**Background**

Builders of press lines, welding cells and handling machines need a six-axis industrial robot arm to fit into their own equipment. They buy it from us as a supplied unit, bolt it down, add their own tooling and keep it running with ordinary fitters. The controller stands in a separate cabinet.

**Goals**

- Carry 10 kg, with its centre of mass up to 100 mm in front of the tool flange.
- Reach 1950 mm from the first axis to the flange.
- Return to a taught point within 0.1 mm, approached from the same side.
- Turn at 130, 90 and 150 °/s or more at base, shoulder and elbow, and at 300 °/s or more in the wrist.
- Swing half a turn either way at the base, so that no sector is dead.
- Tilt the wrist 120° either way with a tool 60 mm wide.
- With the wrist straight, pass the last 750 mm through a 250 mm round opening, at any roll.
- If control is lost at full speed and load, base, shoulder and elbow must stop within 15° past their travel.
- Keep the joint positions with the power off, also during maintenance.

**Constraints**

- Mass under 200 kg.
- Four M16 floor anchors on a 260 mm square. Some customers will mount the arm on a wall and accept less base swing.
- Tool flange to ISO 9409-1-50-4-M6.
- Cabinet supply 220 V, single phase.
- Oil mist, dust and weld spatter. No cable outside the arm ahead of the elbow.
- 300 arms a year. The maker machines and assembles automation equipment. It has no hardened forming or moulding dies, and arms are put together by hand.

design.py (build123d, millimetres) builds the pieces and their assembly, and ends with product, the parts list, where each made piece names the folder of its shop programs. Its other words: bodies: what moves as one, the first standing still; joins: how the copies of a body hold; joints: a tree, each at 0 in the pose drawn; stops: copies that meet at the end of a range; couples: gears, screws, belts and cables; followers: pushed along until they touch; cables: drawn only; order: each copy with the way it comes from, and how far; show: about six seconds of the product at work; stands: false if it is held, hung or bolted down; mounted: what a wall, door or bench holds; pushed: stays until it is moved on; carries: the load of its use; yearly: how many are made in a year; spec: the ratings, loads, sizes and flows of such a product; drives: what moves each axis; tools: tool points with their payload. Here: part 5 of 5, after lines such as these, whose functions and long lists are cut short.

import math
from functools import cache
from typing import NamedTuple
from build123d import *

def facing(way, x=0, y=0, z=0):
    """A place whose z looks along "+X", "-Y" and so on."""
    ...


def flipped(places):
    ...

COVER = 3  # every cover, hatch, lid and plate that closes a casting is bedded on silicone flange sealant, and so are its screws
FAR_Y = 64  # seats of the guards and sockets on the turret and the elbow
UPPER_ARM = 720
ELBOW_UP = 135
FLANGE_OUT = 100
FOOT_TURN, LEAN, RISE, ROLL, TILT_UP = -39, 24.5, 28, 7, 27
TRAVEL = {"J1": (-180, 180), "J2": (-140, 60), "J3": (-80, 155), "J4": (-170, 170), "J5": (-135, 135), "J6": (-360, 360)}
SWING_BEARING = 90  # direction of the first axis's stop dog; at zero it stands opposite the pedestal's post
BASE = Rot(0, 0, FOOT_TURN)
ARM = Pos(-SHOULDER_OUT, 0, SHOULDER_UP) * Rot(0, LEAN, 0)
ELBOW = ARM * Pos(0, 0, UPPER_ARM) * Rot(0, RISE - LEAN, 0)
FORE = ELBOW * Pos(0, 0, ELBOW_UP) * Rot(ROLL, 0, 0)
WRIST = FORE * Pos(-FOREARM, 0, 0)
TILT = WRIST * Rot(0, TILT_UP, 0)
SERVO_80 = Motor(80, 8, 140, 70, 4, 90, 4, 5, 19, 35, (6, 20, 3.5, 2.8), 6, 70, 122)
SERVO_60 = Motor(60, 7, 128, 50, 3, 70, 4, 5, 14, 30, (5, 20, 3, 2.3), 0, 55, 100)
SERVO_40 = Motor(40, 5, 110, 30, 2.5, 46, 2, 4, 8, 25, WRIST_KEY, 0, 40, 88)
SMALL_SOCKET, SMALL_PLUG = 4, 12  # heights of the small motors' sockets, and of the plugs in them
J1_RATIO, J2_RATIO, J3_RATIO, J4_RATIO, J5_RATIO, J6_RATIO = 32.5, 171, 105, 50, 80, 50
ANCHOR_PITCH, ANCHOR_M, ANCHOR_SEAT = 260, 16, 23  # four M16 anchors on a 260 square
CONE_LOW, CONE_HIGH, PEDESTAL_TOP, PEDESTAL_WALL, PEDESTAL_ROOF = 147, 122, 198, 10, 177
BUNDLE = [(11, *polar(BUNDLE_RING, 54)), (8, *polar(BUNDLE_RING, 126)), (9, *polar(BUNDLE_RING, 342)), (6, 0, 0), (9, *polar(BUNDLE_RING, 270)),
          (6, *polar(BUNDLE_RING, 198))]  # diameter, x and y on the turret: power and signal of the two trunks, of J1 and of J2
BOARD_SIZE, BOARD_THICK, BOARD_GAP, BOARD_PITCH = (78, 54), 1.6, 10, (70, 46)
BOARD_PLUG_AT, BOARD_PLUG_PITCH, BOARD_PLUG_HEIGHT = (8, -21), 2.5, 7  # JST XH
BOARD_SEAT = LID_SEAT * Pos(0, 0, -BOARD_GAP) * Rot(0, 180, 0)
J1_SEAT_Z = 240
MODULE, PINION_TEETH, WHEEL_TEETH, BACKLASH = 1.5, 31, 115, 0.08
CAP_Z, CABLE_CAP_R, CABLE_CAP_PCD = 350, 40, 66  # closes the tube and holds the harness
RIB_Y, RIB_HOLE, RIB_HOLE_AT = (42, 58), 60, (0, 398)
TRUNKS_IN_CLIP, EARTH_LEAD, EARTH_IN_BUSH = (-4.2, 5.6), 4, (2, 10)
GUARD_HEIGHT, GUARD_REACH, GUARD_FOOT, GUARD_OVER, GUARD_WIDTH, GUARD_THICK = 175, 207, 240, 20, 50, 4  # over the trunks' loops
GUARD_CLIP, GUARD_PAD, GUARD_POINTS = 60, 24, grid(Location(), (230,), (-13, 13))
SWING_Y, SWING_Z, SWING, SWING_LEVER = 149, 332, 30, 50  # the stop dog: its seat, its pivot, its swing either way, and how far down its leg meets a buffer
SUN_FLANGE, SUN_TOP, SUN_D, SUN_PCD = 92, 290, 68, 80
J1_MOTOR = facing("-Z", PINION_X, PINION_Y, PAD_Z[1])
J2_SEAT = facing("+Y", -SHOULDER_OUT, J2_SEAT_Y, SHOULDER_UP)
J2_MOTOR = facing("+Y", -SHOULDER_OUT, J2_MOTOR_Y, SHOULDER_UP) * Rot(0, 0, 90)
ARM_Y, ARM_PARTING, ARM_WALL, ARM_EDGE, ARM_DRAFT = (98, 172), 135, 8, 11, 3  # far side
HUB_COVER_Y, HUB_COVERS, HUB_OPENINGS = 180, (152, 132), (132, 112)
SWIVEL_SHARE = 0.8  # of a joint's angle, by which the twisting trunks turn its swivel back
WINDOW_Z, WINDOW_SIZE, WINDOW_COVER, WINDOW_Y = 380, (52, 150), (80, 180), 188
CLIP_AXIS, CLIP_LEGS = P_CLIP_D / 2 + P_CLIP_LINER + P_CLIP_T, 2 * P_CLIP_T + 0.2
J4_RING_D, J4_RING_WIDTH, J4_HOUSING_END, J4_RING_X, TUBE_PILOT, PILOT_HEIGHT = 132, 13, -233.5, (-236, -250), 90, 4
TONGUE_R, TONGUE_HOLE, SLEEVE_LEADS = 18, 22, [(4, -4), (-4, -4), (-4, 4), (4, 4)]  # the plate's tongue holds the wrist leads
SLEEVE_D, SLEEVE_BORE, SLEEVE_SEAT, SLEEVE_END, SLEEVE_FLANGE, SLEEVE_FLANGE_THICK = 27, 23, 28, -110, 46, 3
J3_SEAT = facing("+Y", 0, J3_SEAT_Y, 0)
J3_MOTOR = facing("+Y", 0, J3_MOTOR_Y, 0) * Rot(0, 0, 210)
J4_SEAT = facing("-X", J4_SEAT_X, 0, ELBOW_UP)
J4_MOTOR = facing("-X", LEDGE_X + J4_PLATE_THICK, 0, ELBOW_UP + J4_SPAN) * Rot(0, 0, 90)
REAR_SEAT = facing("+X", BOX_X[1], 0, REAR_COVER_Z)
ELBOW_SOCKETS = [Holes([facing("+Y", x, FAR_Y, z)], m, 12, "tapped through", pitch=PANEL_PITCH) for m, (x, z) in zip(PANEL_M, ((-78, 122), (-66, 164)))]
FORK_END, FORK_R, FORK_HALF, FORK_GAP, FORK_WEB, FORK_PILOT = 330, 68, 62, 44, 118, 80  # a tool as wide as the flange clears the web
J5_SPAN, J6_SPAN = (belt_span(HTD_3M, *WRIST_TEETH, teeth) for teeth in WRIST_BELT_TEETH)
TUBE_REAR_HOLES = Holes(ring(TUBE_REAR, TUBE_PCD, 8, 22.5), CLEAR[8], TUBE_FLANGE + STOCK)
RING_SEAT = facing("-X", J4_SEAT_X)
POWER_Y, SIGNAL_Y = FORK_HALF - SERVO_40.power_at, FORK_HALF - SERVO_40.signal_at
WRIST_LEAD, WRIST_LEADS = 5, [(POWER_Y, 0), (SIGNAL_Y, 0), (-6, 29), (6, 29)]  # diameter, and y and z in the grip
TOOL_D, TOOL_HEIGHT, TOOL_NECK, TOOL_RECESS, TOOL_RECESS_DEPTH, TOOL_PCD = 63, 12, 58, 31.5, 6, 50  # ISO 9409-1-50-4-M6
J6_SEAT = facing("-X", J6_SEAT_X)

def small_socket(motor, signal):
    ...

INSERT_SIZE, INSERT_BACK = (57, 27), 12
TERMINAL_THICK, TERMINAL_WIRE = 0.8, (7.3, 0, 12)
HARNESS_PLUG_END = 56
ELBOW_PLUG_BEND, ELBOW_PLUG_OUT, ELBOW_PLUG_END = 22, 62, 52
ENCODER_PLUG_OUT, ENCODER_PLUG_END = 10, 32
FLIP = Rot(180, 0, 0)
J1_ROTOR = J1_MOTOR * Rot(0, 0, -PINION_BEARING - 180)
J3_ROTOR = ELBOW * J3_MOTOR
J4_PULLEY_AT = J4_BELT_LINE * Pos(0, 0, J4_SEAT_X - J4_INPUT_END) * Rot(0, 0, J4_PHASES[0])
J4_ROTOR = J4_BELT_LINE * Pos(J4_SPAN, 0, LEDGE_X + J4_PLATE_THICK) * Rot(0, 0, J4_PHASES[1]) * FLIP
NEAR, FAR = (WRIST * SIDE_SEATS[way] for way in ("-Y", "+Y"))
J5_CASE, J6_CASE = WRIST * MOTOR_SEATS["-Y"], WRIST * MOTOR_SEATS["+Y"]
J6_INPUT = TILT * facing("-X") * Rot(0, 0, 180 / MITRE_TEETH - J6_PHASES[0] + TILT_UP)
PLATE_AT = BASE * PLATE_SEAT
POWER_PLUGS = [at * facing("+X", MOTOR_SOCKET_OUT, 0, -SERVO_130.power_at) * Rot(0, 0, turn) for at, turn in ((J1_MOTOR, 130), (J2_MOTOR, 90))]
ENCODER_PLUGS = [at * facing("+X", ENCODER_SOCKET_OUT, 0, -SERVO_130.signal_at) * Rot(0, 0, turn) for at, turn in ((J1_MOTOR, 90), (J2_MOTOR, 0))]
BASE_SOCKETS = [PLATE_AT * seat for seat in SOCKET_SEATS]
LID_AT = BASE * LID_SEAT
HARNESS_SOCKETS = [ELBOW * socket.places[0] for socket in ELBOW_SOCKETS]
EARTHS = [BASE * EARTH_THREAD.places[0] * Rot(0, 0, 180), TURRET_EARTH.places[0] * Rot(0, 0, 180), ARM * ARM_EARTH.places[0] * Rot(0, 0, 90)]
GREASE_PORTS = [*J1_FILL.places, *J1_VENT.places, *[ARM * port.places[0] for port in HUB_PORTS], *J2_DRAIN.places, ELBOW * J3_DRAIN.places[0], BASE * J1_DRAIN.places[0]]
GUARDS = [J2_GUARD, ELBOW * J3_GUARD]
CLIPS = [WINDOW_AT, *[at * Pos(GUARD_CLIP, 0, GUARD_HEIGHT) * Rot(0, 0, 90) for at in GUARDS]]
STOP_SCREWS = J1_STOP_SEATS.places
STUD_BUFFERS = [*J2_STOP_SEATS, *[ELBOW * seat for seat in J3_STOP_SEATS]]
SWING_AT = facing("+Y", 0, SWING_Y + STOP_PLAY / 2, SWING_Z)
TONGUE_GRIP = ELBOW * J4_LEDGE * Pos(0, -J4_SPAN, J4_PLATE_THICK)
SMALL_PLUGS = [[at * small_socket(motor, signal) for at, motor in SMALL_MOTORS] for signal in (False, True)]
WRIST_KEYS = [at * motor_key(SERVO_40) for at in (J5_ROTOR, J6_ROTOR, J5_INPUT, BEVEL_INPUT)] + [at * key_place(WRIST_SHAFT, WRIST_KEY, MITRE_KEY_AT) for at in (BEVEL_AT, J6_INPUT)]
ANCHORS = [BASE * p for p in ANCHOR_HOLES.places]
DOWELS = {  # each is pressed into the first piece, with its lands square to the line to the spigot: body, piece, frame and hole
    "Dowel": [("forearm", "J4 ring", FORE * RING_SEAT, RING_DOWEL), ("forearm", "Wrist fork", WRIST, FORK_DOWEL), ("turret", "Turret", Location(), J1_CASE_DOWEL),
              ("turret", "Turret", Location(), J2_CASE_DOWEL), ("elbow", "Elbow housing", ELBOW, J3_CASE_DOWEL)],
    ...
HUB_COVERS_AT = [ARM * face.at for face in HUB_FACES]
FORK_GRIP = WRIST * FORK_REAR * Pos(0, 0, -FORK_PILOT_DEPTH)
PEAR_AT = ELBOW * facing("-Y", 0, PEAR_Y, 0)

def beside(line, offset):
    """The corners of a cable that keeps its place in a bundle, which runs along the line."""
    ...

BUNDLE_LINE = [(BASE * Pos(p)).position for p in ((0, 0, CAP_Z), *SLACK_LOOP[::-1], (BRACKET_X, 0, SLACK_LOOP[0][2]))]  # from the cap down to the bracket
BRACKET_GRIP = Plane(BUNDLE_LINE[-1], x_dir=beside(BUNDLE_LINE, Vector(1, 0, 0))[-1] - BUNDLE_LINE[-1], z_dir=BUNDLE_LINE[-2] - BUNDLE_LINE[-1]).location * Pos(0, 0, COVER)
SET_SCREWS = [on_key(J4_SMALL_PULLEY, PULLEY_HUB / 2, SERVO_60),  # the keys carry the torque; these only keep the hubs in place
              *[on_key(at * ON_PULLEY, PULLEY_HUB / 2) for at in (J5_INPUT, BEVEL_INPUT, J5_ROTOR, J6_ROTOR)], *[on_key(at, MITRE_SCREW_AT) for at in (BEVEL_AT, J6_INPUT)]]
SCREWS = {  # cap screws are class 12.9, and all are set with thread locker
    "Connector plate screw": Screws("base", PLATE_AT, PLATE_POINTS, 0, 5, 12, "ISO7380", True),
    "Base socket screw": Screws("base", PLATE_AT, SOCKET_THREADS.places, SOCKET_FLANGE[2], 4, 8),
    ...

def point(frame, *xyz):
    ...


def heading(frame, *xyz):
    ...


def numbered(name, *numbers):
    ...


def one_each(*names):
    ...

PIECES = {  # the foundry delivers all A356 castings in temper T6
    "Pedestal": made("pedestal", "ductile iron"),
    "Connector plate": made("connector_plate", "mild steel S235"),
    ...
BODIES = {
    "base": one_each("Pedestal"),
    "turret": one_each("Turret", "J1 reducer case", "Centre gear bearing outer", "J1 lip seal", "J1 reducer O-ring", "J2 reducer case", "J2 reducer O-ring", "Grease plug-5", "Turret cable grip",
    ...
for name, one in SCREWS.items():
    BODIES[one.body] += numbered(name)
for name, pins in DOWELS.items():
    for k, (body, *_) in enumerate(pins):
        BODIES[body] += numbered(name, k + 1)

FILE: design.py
def hinge(name, on, moves, at, travel=None, drawn=0):
    """A hinge about the place's z; travel is counted from the robot's own zero, and drawn is where it stands."""
    return {"name": name, "type": "hinge", "on": on, "moves": moves, "at": point(at, 0, 0, 0), "axis": heading(at, 0, 0, 1), **({"range": [end - drawn for end in travel]} if travel else {})}

JOINTS = [  # the ranges are the controller's; on a wall J1 keeps within 30 degrees of hanging down, where weight and payload ask 400 of its 490 N m
    hinge("J1", "base", "turret", Pos(0, 0, J1_SEAT_Z), TRAVEL["J1"], SWING_BEARING - 180 - FOOT_TURN),
    hinge("J2", "turret", "upper arm", J2_SEAT, TRAVEL["J2"], LEAN),
    hinge("J3", "upper arm", "elbow", ELBOW * J3_SEAT, TRAVEL["J3"], RISE - LEAN),
    hinge("J4", "elbow", "forearm", ELBOW * J4_SEAT * FLIP, TRAVEL["J4"], ROLL),
    hinge("J5", "forearm", "tilting body", WRIST * facing("+Y"), TRAVEL["J5"], TILT_UP),
    hinge("J6", "tilting body", "tool flange", TILT * J6_SEAT, TRAVEL["J6"]),
    hinge("J1 stop dog", "turret", "J1 stop dog", SWING_AT, (-SWING, SWING)) | {"holds_by": "load"},
    *[hinge(f"{joint} swivel", "upper arm", f"{joint} swivel", at, sorted(share * end for end in TRAVEL[joint]), share * drawn) | {"holds_by": "load"}  # only the trunks turn it, 0.8 as far as their joint goes
      for joint, at, share, drawn in zip(("J2", "J3"), HUB_COVERS_AT, (-SWIVEL_SHARE, SWIVEL_SHARE), (LEAN, RISE - LEAN))],
    *[hinge(name, on, name, at) for name, on, at in (
        ("J1 centre gear", "turret", Pos(0, 0, SUN_TOP)), ("J1 rotor", "turret", J1_MOTOR * FLIP), ("J2 rotor", "turret", J2_MOTOR), ("J3 rotor", "elbow", J3_ROTOR),
        ("J4 input", "elbow", J4_PULLEY_AT), ("J4 rotor", "elbow", J4_ROTOR * FLIP), ("J5 input", "forearm", NEAR * FLIP), ("J5 rotor", "forearm", J5_CASE * FLIP),
        ("J6 input", "tilting body", TILT * J6_SEAT), ("bevel shaft", "tilting body", FAR), ("J6 rotor", "forearm", J6_CASE))],
]


def through_reducer(follows, joint, ratio, first, second):
    return {"follows": follows, "drive": joint, "ratio": ratio, "between": one_each(f"{joint} reducer {first}", f"{joint} reducer {second}"), "unit": True}


COUPLES = [
    through_reducer("J1 centre gear", "J1", -J1_RATIO, "sun", "carrier"),
    {"follows": "J1 rotor", "drive": "J1 centre gear", "ratio": -WHEEL_TEETH / PINION_TEETH, "between": ["J1 pinion-1", "J1 centre gear-1"]},
    through_reducer("J2 rotor", "J2", J2_RATIO, "input gear", "carrier"),
    through_reducer("J3 rotor", "J3", -J3_RATIO, "input gear", "carrier"),
    through_reducer("J4 input", "J4", -J4_RATIO, "input", "output"),
    {"follows": "J4 rotor", "drive": "J4 input", "between": ["J4 motor pulley-1", "J4 pulley-1"], "belt": "J4 belt-1"},
    through_reducer("J5 input", "J5", -J5_RATIO, "input", "output"),
    {"follows": "J5 rotor", "drive": "J5 input", "between": ["Wrist motor pulley-1", "Wrist pulley-1"], "belt": "J5 belt-1"},
    through_reducer("J6 input", "J6", -J6_RATIO, "input", "output"),
    {"follows": "bevel shaft", "drive": "J6 input", "ratio": -1, "between": ["Mitre gear-1", "Mitre gear-2"]},
    {"follows": "J6 rotor", "drive": "bevel shaft", "between": ["Wrist motor pulley-2", "Wrist pulley-2"], "belt": "J6 belt-1"},  # the motor also makes up for J5's turn
]


def drive(joint, motor, number, rated, peak, speed, **more):
    return {"joint": joint, "by": [f"{motor}-{number}", f"{motor} shaft-{number}"], "rated": rated, "peak": peak, "speed": speed, "brake": True, **more}


def put(names, frame=None, way=(0, 0, 1), travel=150):
    names = [name if name[0] == "@" else one_each(name)[0] for name in ([names] if isinstance(names, str) else names)]
    return {"put": names, **({"from": heading(frame, *way), "travel": travel} if frame else {})}


def screw_in(name, travel=0):
    one = SCREWS[name]
    return put(numbered(name), one.frame * one.places[0], travel=travel or one.length + 40)


def put_sideways(name, at, middle, travel):
    """Brought in from the side, and then along its axis."""
    along, out = Vector(heading(at, 0, 0, 1)), at.position - middle.position
    return {"put": [name], "path": [[round(v, 2) for v in move] for move in (along * travel, (out - along * out.dot(along)).normalized() * 200)]}


def group(name, *steps):
    return {"group": name, "steps": list(steps)}


def set_screw_in(number):
    return put(f"Set screw-{number}", SET_SCREWS[number - 1], travel=12)


def wound(name):  # an endless belt is laid over its pulleys while the motor is slack
    return {"put": [f"{name}-1"], "in_place": "wound"}


def keyed_motor(name, piece, number, at, wheel, *more):
    return group(name, put([f"{piece}-{number}", f"{piece} shaft-{number}"]), put(f"{piece} key-{number}", at, (1, 0, 0), 40), put(wheel, at), *more)


def key_in(number):
    return put(f"Wrist key-{number}", WRIST_KEYS[number - 1], travel=12)


def dowel_in(name, number, travel=30):
    _, _, at, hole = DOWELS[name][number - 1]
    return put(f"{name}-{number}", at * hole.places[0], travel=travel)


def stop_in(number, piece=""):
    """A shoulder screw goes in through its buffer, or through the dog."""
    at = STOP_SCREWS[number - 1]
    return group(f"stop {number}", put(f"Stop screw-{number}"), put(piece or f"Stop buffer-{number}", at, DOWN, 70))


def buffer_in(number):
    return put(f"Stud buffer-{number}", STUD_BUFFERS[number - 1], travel=60)


def swivel_in(joint, number, cover):
    at = HUB_COVERS_AT[number - 1]
    return group(f"{joint} hub cover", put(cover), put(f"Cable swivel-{number}", at, travel=30), put(f"Swivel circlip-{number}", at, DOWN, 30), put(f"Swivel lip ring-{number}", at, travel=30))


def clip_on(name, plate, number, screw):
    at = CLIPS[number - 1]
    return group(name, put(plate), put([f"P-clip band-{number}", f"P-clip liner-{number}"], at, DOWN, 40), put(f"Clip nut-{number}", at, (1, 0, 0), 40), screw_in(screw))


def plugs_in(number, *moves):
    """The two plugs of a small motor: each comes through an opening by these moves, and is then pushed home."""
    return [{"put": [f"{name}-{number}"], "path": [[round(v, 2) for v in move] for move in (Vector(heading(places[number - 1], 0, 0, 1)) * 4, *[way(places[number - 1]) for way in moves])]}
            for name, places in zip(("Small power plug", "Small encoder plug"), SMALL_PLUGS)]


def along(frame, *xyz):
    return lambda at: (frame * Pos(*xyz)).position - frame.position


def to_middle(at):
    return along(WRIST, 0, -(WRIST.inverse() * at).position.Y, 0)(at)


def wrist_motor(joint, number, at):
    return group(f"{joint} motor", put([f"Wrist motor-{number}", f"Wrist motor shaft-{number}"]), key_in(number), put(f"Wrist motor plate-{number}", at), screw_in(f"{joint} motor screw", 110),
                 put(f"Wrist motor pulley-{number}", at), set_screw_in(number + 3))


WORLD, DOWN = Location(), (0, 0, -1)
ORDER = [
    stop_in(1), stop_in(2), stop_in(3, "J1 stop dog"),
    group("J1 reducer", put(["J1 reducer case", "J1 reducer carrier", "J1 reducer sun"]), put("J1 centre gear", WORLD), screw_in("Centre gear screw"),
          put(["Centre gear bearing outer", "Centre gear bearing inner"], WORLD), put("J1 reducer O-ring", WORLD)),
    group("turret", put("Turret"), put("J1 lip seal", WORLD, DOWN, 200), dowel_in("Dowel", 3, 70), dowel_in("Dowel", 4, 60), put("@J1 reducer", WORLD, DOWN, 200), screw_in("J1 case screw"),
          *[put(f"Grease plug-{k + 1}", GREASE_PORTS[k], travel=40) for k in (0, 1, 4)], put("Turret cable grip", J2_SEAT),
          *[put(f"@stop {number}", J2_SEAT) for number in (1, 2, 3)], buffer_in(1), buffer_in(2), put("Earth terminal-2", J2_SEAT), screw_in("Turret earth screw", 130)),
    group("cable tube", put("J1 cable tube"), put("J1 tube liner", WORLD, travel=190)),
    group("harness bracket", put("Harness bracket"), put("Bundle grip", BRACKET_GRIP, travel=30)),
    group("base", put("Pedestal"), put("Earth terminal", WORLD, DOWN, 200), screw_in("Earth screw", 200), put("Grease plug-7", GREASE_PORTS[6], travel=80), dowel_in("Carrier dowel", 1),
          put("J1 carrier O-ring", WORLD), put("@turret", WORLD), screw_in("J1 carrier screw", 220), put("J1 tube O-ring", WORLD, DOWN, 200), put("@cable tube", WORLD, DOWN, 360), screw_in("J1 tube screw", 200),
          put("@harness bracket", WORLD, DOWN, 200), screw_in("Bracket screw", 200),
          {"put": ["J1 cable cap-1"], "path": [[0, 0, 25], [200, 0, 0]]}, screw_in("Cable cap screw", 280), put("Bundle grip-2", WORLD, travel=30)),
    group("upper arm", put("Upper arm"), dowel_in("Carrier dowel", 2), dowel_in("Carrier dowel", 3, 50), put(numbered("Arm O-ring", 1, 2), J2_SEAT, DOWN), put("Earth terminal-3", J2_SEAT), screw_in("Arm earth screw", 90)),
    swivel_in("J2", 1, "Shoulder hub cover"), swivel_in("J3", 2, "Elbow hub cover"),
    clip_on("window cover", "Arm window cover", 1, "Clip screw"),
    clip_on("J2 guard", "Loop guard", 2, "J2 clip screw"),
    clip_on("J3 guard", "Loop guard-2", 3, "J3 clip screw"),
    group("connector plate", put("Connector plate"), put(["Base socket", "Base signal socket"], PLATE_AT), screw_in("Base socket screw")),
    group("battery lid", put("Battery lid"), put(numbered("Board post", 1, 2, 3, 4), LID_AT, DOWN), put("Battery board", LID_AT, DOWN), screw_in("Board screw")),
    keyed_motor("J1 motor", "Large motor", 1, J1_ROTOR, "J1 pinion", screw_in("J1 shaft screw"), put("Large motor O-ring", J1_MOTOR)),
    keyed_motor("J2 motor", "Large motor", 2, J2_MOTOR, "J2 reducer input gear", screw_in("J2 shaft screw", 110), put("Large motor O-ring-2", J2_MOTOR)),
    keyed_motor("J3 motor", "J3 motor", 1, J3_ROTOR, "J3 reducer input gear", screw_in("J3 shaft screw"), put("J3 motor O-ring", J3_ROTOR)),
    group("J4 motor", put(["J4 motor", "J4 motor shaft"]), put("J4 motor key", J4_ROTOR, (1, 0, 0), 60), put("J4 motor plate", J4_ROTOR), screw_in("J4 motor screw", 140), put("J4 motor pulley", J4_ROTOR), set_screw_in(1),
          put("Elbow cable grip", TONGUE_GRIP)),
    group("J4 reducer", put(["J4 reducer case", "J4 reducer output", "J4 reducer input"]), put("J4 pulley", J4_PULLEY_AT), screw_in("J4 pulley screw", 90)),
    group("elbow", put("Elbow housing"), screw_in("Tooling hole screw"), put("Grease plug-6", GREASE_PORTS[5], travel=40), dowel_in("Dowel", 5, 50), dowel_in("J4 dowel", 1, 50),
          put("J3 reducer O-ring", ELBOW * J3_SEAT), put(["J3 reducer case", "J3 reducer carrier"], ELBOW * J3_SEAT), screw_in("J3 case screw"), buffer_in(3), buffer_in(4),
          put("@J3 motor", J3_ROTOR, DOWN, 240), screw_in("J3 motor screw", 170), put("@J4 reducer", ELBOW * J4_SEAT), put("J4 housing", ELBOW * J4_SEAT), screw_in("J4 case screw"),
          # The drop from the housing's shoulder to the disc is gauged, and with the bearing's own step between its rings gives the shim to 0.005, so that the two bearings don't load each other.
          # The shim is taken 0.025 thicker, since the inner ring sinks by as much when the ring's screws are tightened to 4 N m.
          put("J4 thrust disc", ELBOW * J4_SEAT), put("J4 shim", ELBOW * J4_SEAT), put(["J4 bearing outer", "J4 bearing inner"], ELBOW * J4_SEAT), put("J4 bearing nut", ELBOW * J4_SEAT),
          put("@J4 motor", J4_PULLEY_AT, travel=180), wound("J4 belt"), screw_in("Draw screw"), screw_in("J4 plate screw", 150), screw_in("Belt port screw"),
          put(["Harness power socket", "Harness socket"], HARNESS_SOCKETS[0]), *plugs_in(1, along(ELBOW, 0, -110, 0)), *plugs_in(2, along(ELBOW, 110, 0, 0)),
          put("J4 belt hatch", J2_SEAT), screw_in("Belt hatch screw")),
    group("J4 ring", put("J4 ring"), dowel_in("J4 dowel", 2), dowel_in("Dowel", 1)),
    group("J5 adapter", put("J5 adapter"), dowel_in("Wrist dowel", 2)),
    group("J5 reducer", put(["J5 reducer case", "J5 reducer output", "J5 reducer input"]), key_in(3), put("@J5 adapter", NEAR), screw_in("J5 case screw"), put("Wrist pulley", NEAR), set_screw_in(2)),
    group("J6 reducer", put(["J6 reducer case", "J6 reducer output", "J6 reducer input"]), put("Mitre shim-2", J6_INPUT, DOWN), key_in(6), put("Mitre gear-2", J6_INPUT, DOWN), set_screw_in(7)),
    group("bevel shaft", put("Bevel shaft"), put(["Shaft bearing outer", "Shaft bearing inner"], FAR, DOWN), put(["Shaft bearing outer-2", "Shaft bearing inner-2"], FAR), put("Mitre shim", FAR, DOWN), key_in(4), key_in(5)),
    group("trunnion", put("Trunnion"), put(["Trunnion bearing outer", "Trunnion bearing inner"], FAR), put("@bevel shaft", FAR), put("Circlip", FAR), put("Mitre gear", FAR, DOWN), set_screw_in(6)),
    wrist_motor("J5", 1, J5_CASE),
    wrist_motor("J6", 2, J6_CASE),
    group("tilting body", put("Tilting body"), dowel_in("Wrist dowel", 3), dowel_in("Wrist dowel", 4)),
    group("tool flange", put("Tool flange"), dowel_in("Wrist dowel", 5)),
    group("wrist", put("Wrist fork"), dowel_in("Wrist dowel", 1), screw_in("Fork top screw"), put("@tilting body", TILT * J6_SEAT), put("@J5 reducer", NEAR), screw_in("J5 adapter screw"), screw_in("J5 output screw", 110),
          put("@J6 reducer", TILT * J6_SEAT), screw_in("J6 case screw"), put("@trunnion", FAR), screw_in("Trunnion screw"), put("J5 bearing seat", FAR), screw_in("Bearing seat screw"),
          put("Wrist pulley-2", FAR), set_screw_in(3), put("@tool flange", TILT * J6_SEAT), screw_in("Tool flange screw"),
          put("@J5 motor", NEAR), wound("J5 belt"), screw_in("J5 plate screw"), put("@J6 motor", FAR), wound("J6 belt"), screw_in("J6 plate screw"), dowel_in("Dowel", 2),
          put("Wrist cable grip", FORK_GRIP)),
    put("@base"),
    put(numbered("Anchor stud", 1, 2, 3, 4), WORLD, travel=50), *[put_sideways(f"Dome nut-{k + 1}", at, BASE, 30) for k, at in enumerate(ANCHORS)],
    put("@J1 motor", WORLD, travel=260), screw_in("J1 motor screw", 170),
    put("J2 reducer O-ring", J2_SEAT), put(["J2 reducer case", "J2 reducer carrier"], J2_SEAT), screw_in("J2 case screw"),
    put("@upper arm", J2_SEAT), screw_in("J2 carrier screw", 110), put("@J2 motor", J2_MOTOR, DOWN, 240), screw_in("J2 motor screw", 170),
    put("@elbow", J2_SEAT, DOWN), screw_in("J3 carrier screw", 130), put(numbered("Grease plug", 3, 4), J2_SEAT),
    put("@J4 ring", FORE * RING_SEAT), screw_in("J4 ring screw"), put("J4 cable sleeve", FORE * RING_SEAT, travel=170), screw_in("Sleeve screw"),
    put("Forearm tube", FORE * RING_SEAT), *[put_sideways(f"Tube screw-{k + 1}", FORE * at, FORE, 50) for k, at in enumerate(flipped(TUBE_REAR_HOLES.places))],
    put("@wrist", FORE * RING_SEAT), screw_in("Wrist screw"),
    # The cables are drawn in downward with their plugs on. Their crimped contacts are then latched into the base sockets, and the split bushes close round them.
    put("@connector plate", PLATE_AT), screw_in("Connector plate screw"), put("@battery lid", LID_AT), screw_in("Battery lid screw"),
    put("@J2 hub cover", J2_SEAT), put("@J3 hub cover", J2_SEAT), put("@window cover", J2_SEAT), screw_in("Arm cover screw"), put(["Shoulder grommet", "Grommet"], J2_SEAT),
    *[put(f"{name}-{k + 1}", at, travel=30) for name, places in (("Power plug", POWER_PLUGS), ("Encoder plug", ENCODER_PLUGS)) for k, at in enumerate(places)],
    put(["Harness power plug", "Harness plug"], J2_SEAT, travel=30), *plugs_in(3, to_middle, along(WRIST, 0, 0, 110)), *plugs_in(4, to_middle, along(WRIST, 0, 0, 30), along(WRIST, -20, 0, 0), along(WRIST, 0, 0, 80)),
    put("@J2 guard", J2_SEAT), screw_in("J2 guard screw"), put("@J3 guard", J2_SEAT), screw_in("J3 guard screw"),
    put("Elbow side cover", PEAR_AT), screw_in("Side cover screw"), put("Elbow rear cover", ELBOW * REAR_SEAT), screw_in("Rear cover screw", 70),
    put("Wrist side cover", NEAR), screw_in("J5 cover screw"), put("Wrist side cover-2", FAR), screw_in("J6 cover screw"),
    put("Wrist hatch", WRIST), screw_in("Top hatch screw"), put("Wrist hatch-2", WRIST, DOWN), screw_in("Bottom hatch screw"),
]


def cable(d, *runs):
    """A cable along straight runs (body, frame, corners), with every corner rounded to 3.4 diameters."""
    corners = [(body, Vector(point(frame, *p))) for body, frame, *points in runs for p in points]
    ways = [(b - a).normalized() for (_, a), (_, b) in zip(corners, corners[1:])]
    through = [(*corners[0], ways[0])]
    for (body, at), before, after in zip(corners[1:], ways, ways[1:]):
        turn = math.radians(before.get_angle(after))
        back = 3.4 * d * math.tan(turn / 2)
        through += [(body, at - before * back, before), (body, at + after * back, after)] if turn > 0.1 else [(body, at, after)]
    through.append((*corners[-1], ways[-1]))
    return {"d": d, "finish": "black rubber", "through": [[body, [round(v, 2) for v in at], [round(v, 4) for v in way]] for body, at, way in through]}


INSERT_BACKS = [at * Pos(0, 0, -INSERT_BACK) for at in BASE_SOCKETS]  # power, signal
BASE_PINS = [(0, 4), (21, 4), (-13, 5), (3, 3), (-22, -5), (13, -6)]  # where each cable of the bundle leaves its insert
BRAKE_LINK, BRAKE_PINS, BRAKE_LOOP = 5, [(10, -9), (-10, 9)], 19  # the sleeve of the brakes' cores: its diameter, where it leaves each insert, and how far it stands behind them


def from_base(number):
    """From a socket on the base through the bracket's grip, round the slack loop, and up the tube of the first axis to the cap's grip."""
    (_, x, y), back = BUNDLE[number], INSERT_BACKS[number % 2]
    _, *loop, grip = beside(BUNDLE_LINE, Vector(x, y))
    inward = (loop[-1] - grip).normalized()
    return [("base", back, (*BASE_PINS[number], 0), (*BASE_PINS[number], -13)), ("base", WORLD, grip - inward * 14, *loop[::-1], (x, y, PEDESTAL_ROOF - 10)), ("turret", WORLD, (x, y, CAP_Z - 4))]


def to_elbow(socket):
    """Through the grip in the rib, under the first guard and in on the second axis, up the arm by the clip, out on the third axis, and under the second guard to the elbow's plug."""
    (d, x, y), side, plug = BUNDLE[socket], TRUNKS_IN_CLIP[socket], ELBOW_SOCKETS[socket].places[0].position
    loop = GUARD_HEIGHT - CLIP_AXIS
    up_the_arm = [(side, y, WINDOW_Z + z) for y, z in ((ARM_PARTING, -92), (WINDOW_Y - CLIP_AXIS, -35), (WINDOW_Y - CLIP_AXIS, 35), (ARM_PARTING, 92))]
    return cable(d, *from_base(socket), ("turret", WORLD, (x, y, RIB_HOLE_AT[1]), (x, FAR_Y + loop - side, RIB_HOLE_AT[1])),
                 ("turret", GUARDS[0], (GUARD_CLIP + 25, 0, loop - side), (GUARD_CLIP - 10, 0, loop - side)), ("turret", ARM, (-x, FAR_Y + loop - side, 0)),
                 ("J2 swivel", ARM, (-x, HUB_COVER_Y + COVER, 0)), ("upper arm", ARM, (-x, ARM_PARTING + 3, 0), *up_the_arm, (-x, ARM_PARTING, UPPER_ARM)),
                 ("J3 swivel", ARM, (-x, HUB_COVER_Y + COVER, UPPER_ARM)), ("elbow", ARM, (-x, FAR_Y + loop, UPPER_ARM)),
                 ("elbow", GUARDS[1], (GUARD_CLIP - 10, side, loop), (GUARD_CLIP + 25, side, loop)), ("elbow", ELBOW, (plug.X, FAR_Y + loop, plug.Z), (plug.X, FAR_Y + HARNESS_PLUG_END, plug.Z)))


def to_arm_earth():
    """From the turret's earth screw, beside the trunks through the swivel and the arm's clip, so that it twists over the same length, to the earth screw under the window."""
    loop, (x, z) = GUARD_HEIGHT - CLIP_AXIS - 3, (EARTH_IN_BUSH[0], -EARTH_IN_BUSH[1])
    start, end = (at * Pos(*TERMINAL_WIRE) for at in EARTHS[1:])
    under, in_clip = ARM_PARTING + 3 + z, WINDOW_Y - CLIP_AXIS - 6.5
    up_the_arm = [(x, under, z), (x, under, WINDOW_Z - 87), (x, in_clip, WINDOW_Z - 32), (x, in_clip, (ARM.inverse() * end).position.Z)]
    return cable(EARTH_LEAD, ("turret", start, (0, 0, 0), (0, 0, FAR_Y + loop - start.position.Y)), ("turret", GUARDS[0], (GUARD_CLIP + 25, 6.3, loop), (GUARD_CLIP - 10, 6.3, loop)),
                 ("turret", ARM, (x, FAR_Y + loop, z)), ("J2 swivel", ARM, (x, HUB_COVER_Y + COVER, z)), ("upper arm", ARM, *up_the_arm), ("upper arm", end, (0, 0, 0)))


def in_elbow(socket, x, z):
    return tuple(point(ELBOW_SOCKETS[socket].places[0], x, -z, -12))


def small_plug(motor, at, signal):
    return point(at * small_socket(motor, signal), 0, 0, SMALL_PLUG - SMALL_SOCKET)


def to_wrist(socket, pin, lead, *last):
    """From a socket in the elbow through the grip on the motor plate, the sleeve of the fourth axis, the tube, in which it twists, and the grip in the fork."""
    start, (y, z) = in_elbow(socket, *pin), SLEEVE_LEADS[lead]
    return cable(WRIST_LEAD, ("elbow", ELBOW, start, (start[0], y, ELBOW_UP + z), (SLEEVE_END + 2, y, ELBOW_UP + z)), ("forearm", FORE, (J4_RING_X[1] - 60, y, z)),
                 ("forearm", WRIST, (FORK_END + 100, y, z), (FORK_END + 30, *WRIST_LEADS[lead]), *last))


def arm_at(j2, j3):
    return {"J2": j2, "J3": j3, "J2 swivel": -SWIVEL_SHARE * j2, "J3 swivel": SWIVEL_SHARE * j3}


J5_PLUG_X, J6_PLUG_X = J5_SPAN + (SERVO_40.side + SMALL_SOCKET + SMALL_PLUG) / 2, J6_SPAN + SERVO_40.side / 2 + SMALL_PLUG
BOARD_PLUG = BASE * BOARD_SEAT * Pos(*BOARD_PLUG_AT) * Pos(BOARD_PLUG_PITCH / 2, 0, BOARD_THICK + BOARD_PLUG_HEIGHT)
J1_PLUG, J2_PLUG = (point(at, ELBOW_PLUG_END, 0, ELBOW_PLUG_OUT) for at in POWER_PLUGS)
J1_ENCODER, J2_ENCODER = (point(at, ENCODER_PLUG_END, 0, ENCODER_PLUG_OUT) for at in ENCODER_PLUGS)
J3_POWER, J3_SIGNAL = (small_plug(SERVO_80, J3_MOTOR, signal) for signal in (False, True))
J4_POWER, J4_SIGNAL = (small_plug(SERVO_60, J4_MOTOR, signal) for signal in (False, True))

product = {
    "name": "Six-axis general-purpose robot arm, 10 kg, 1950 mm",
    "yearly": 300,
    "pieces": PIECES,
    "bodies": BODIES,
    "joins": [[*one_each(a, b), "press"] for a, b in (
        ("Centre gear bearing inner", "J1 centre gear"), ("J1 lip seal", "Turret"), ("J1 tube liner", "J1 cable tube"),
        ("Bundle grip", "Harness bracket"), ("Bundle grip-2", "J1 cable cap"), ("Elbow cable grip", "J4 motor plate"), ("Shoulder grommet", "Cable swivel"), ("Grommet", "Cable swivel-2"),
        *[(f"{name}-{k + 1}", piece) for name, pins in DOWELS.items() for k, (_, piece, _, _) in enumerate(pins)],
        ("Trunnion bearing inner", "Trunnion"), ("Shaft bearing inner", "Bevel shaft"), ("Shaft bearing inner-2", "Bevel shaft"))]
             + [[*one_each(f"{name}-{k + 1}", motor), "snap"] for name in ("Small power plug", "Small encoder plug") for k, motor in enumerate(("J3 motor", "J4 motor", "Wrist motor", "Wrist motor-2"))]
             + [[*one_each(a, b), "glue"] for a, b in (("Centre gear bearing outer", "Turret"), ("Trunnion bearing outer", "J5 bearing seat"),  # retaining compound of medium strength
                                                            ("Swivel lip ring", "Shoulder hub cover"), ("Swivel lip ring-2", "Elbow hub cover"))],  # contact adhesive
    "joints": JOINTS,
    "couples": COUPLES,
    "stops": [{"joint": "J1 stop dog", "at": side * SWING, "between": ["J1 stop dog-1", f"Stop buffer-{number}"]} for side, number in ((1, 1), (-1, 2))],
    "followers": [{"joint": "J1 stop dog", "between": ["J1 stop dog-1", "Pedestal-1"], "pushed": True}],
    # Rated and peak are the lesser of motor and reducer. At full load and reach the controller takes 0.6 s to full speed. With J1 to J3 starting together, and the load 100 off the flange,
    # the forearm tilts the J4 bearing with 410 N m, and with 620 at J3's peak torque; the bearing bears 690, which is a third of its static rating.
    # J5 then holds 20.6 N m at rest, for which its motor gives 0.29 of its 0.48 N m, and 49 N m as it starts with them.
    "drives": [drive("J1", "Large motor", 1, 490, 1225, 145), drive("J2", "Large motor", 2, 784, 1960, 105), drive("J3", "J3 motor", 1, 285, 850, 170),
               drive("J4", "J4 motor", 1, 39, 98, 370), drive("J5", "Wrist motor", 1, 29, 56, 360), drive("J6", "Wrist motor", 2, 16, 34, 520, **{"with": "J5"})],
    "tools": [{"on": "Tool flange-1", "at": point(TILT, -FLANGE_OUT, 0, 0), "payload_kg": 10}],
    # The cabinet (220 V single phase, 16 A) holds six drives, each with its breaker and electronic overload cut-out, the 24 V supply and the two-channel stop circuit, which cuts the drives and lets the brakes close.
    # Power socket: three phases from each drive, 0 to 220 V. J1, J2 (12 A, 35 for a second) and J3 (6 A, 18) have the 40 A contacts; J4 (2.8 A, 9), J5 and J6 (1.6 A, 6) the 10 A ones.
    # Its earth goes to each motor and to the pedestal's earth screw; a bonding lead joins the upper arm, which has no motor, to the turret.
    # Signal socket, 39 of 42 contacts: 24 V, 3 A for the six brakes (7); 5 V, 1 A, a serial pair and a screen for each encoder (30); 3.6 V, 0.3 mA from the battery board while the cabinet is off (2).
    # The brakes' cores leave their three power cables behind the power socket, and cross to the signal socket in a sleeve of their own.
    # J1 and J2 each have a power-and-brake cable and an encoder cable. Two trunks carry the other four axes to the elbow, where J3's phases and earth have the 23 A contacts, and the leads part.
    # All are torsion cable for 360 degrees a metre either way. They are gripped with each axis in the middle of its travel, and between their grips they have 0.65 m for J1's 180 degrees,
    # 0.5 m for J2's 100 (the bonding lead too), 0.45 m for J3's 118, and 0.55 m for J4's 170.
    "cables": [
        cable(9, *from_base(2), ("turret", WORLD, (*BUNDLE[2][1:], 392), (95, 12, 392), (160, 12, 338), point(POWER_PLUGS[0], ELBOW_PLUG_END + 16, 0, ELBOW_PLUG_OUT), J1_PLUG)),
        cable(6, *from_base(3), ("turret", WORLD, (*BUNDLE[3][1:], 410), (116, -45, 400), (122, -142, 385), (78, -142, 465), (J1_ENCODER[0], J1_ENCODER[1], 496), J1_ENCODER)),
        cable(9, *from_base(4), ("turret", WORLD, (*BUNDLE[4][1:], 440), (-58, -31, 440), (-58, -31, 358), (-120, -31, 358), (J2_PLUG[0], -75, J2_PLUG[2]), J2_PLUG)),
        cable(6, *from_base(5), ("turret", WORLD, (*BUNDLE[5][1:], 415), (-44, -39, 415), (-44, -39, 372), (-92, -39, 372), (-203, -100, 378), (-203, J2_ENCODER[1], J2_ENCODER[2]), J2_ENCODER)),
        to_elbow(0),
        to_elbow(1),
        cable(7, ("elbow", ELBOW, in_elbow(0, -6, -5), (-84, -24, 117), (-95, -24, 55), (-95, J3_POWER[1], 55), J3_POWER)),
        cable(5, ("elbow", ELBOW, in_elbow(1, -5, -6), (-71, -40, 158), (-106, -40, 108), (-106, -40, 61), (-106, J3_SIGNAL[1], 61), J3_SIGNAL)),
        cable(6, ("elbow", ELBOW, in_elbow(0, 6, -7), (-72, 25, 115), (J4_POWER[0], 0, 115), J4_POWER)),
        cable(5, ("elbow", ELBOW, in_elbow(1, 7, -4), (-59, 22, 158), (J4_SIGNAL[0], 0, 128), J4_SIGNAL)),
        to_wrist(0, (2, 3), 0, (J6_PLUG_X, POWER_Y, 0)),
        to_wrist(1, (-6, 1), 1, (J6_PLUG_X, SIGNAL_Y, 0)),
        to_wrist(0, (7, 8), 2, (FORK_END - 28, *WRIST_LEADS[2]), (J5_PLUG_X, -POWER_Y, 32), (J5_PLUG_X, -POWER_Y, 7)),
        to_wrist(1, (1, 4), 3, (FORK_END - 28, *WRIST_LEADS[3]), (J5_PLUG_X, -SIGNAL_Y, 32), (J5_PLUG_X, -SIGNAL_Y, 7)),
        cable(3, ("base", INSERT_BACKS[1], (-20, 0, 0), (-20, 0, -48)), ("base", BASE, (-80, 70, 60), (20, 60, 40)), ("base", BOARD_PLUG, (0, 0, 30), (0, 0, 0))),  # slack enough to lay the lid down
        cable(EARTH_LEAD, ("base", INSERT_BACKS[0], (-24, 7, 0), (-24, 7, -45)), ("base", EARTHS[0] * Pos(*TERMINAL_WIRE), (0, 0, 30), (0, 0, 0))),
        to_arm_earth(),
        cable(BRAKE_LINK, ("base", INSERT_BACKS[0], (*BRAKE_PINS[0], 0), (*BRAKE_PINS[0], -BRAKE_LOOP)), ("base", INSERT_BACKS[1], (*BRAKE_PINS[1], -BRAKE_LOOP), (*BRAKE_PINS[1], 0))),
    ],
    "order": ORDER,
    "show": [
        {"move": {"J1": 20, **arm_at(-75, 5), "J4": -7, "J5": -75, "J6": 0}, "seconds": 1.5},
        {"move": {"J1": 20, **arm_at(-40, 0), "J4": -7, "J5": -105, "J6": 90}, "seconds": 0.8},
        {"move": {"J1": -85, **arm_at(-50, 10), "J4": 85, "J5": -70, "J6": -200}, "seconds": 1.5},
        {"move": {"J1": -85, **arm_at(-70, 50), "J4": -95, "J5": 40, "J6": 180}, "seconds": 1.2},
        {"move": {"J1": 0, **arm_at(0, 0), "J4": 0, "J5": 0, "J6": 0}, "seconds": 1.5},
    ],
    "carries": [{"on": ["Tool flange-1"], "newtons": 100}],
    "spec": {"grams": 180000, "volts": 220, "mates": [["Tool flange-1", f"PCD {TOOL_PCD}"], ["Pedestal-1", f"holes {ANCHOR_PITCH}"]]},
    "stands": False,
    "mounted": ["Pedestal-1", *numbered("Anchor stud", 1, 2, 3, 4)],  # the studs run on into the floor, which their nuts draw against
}
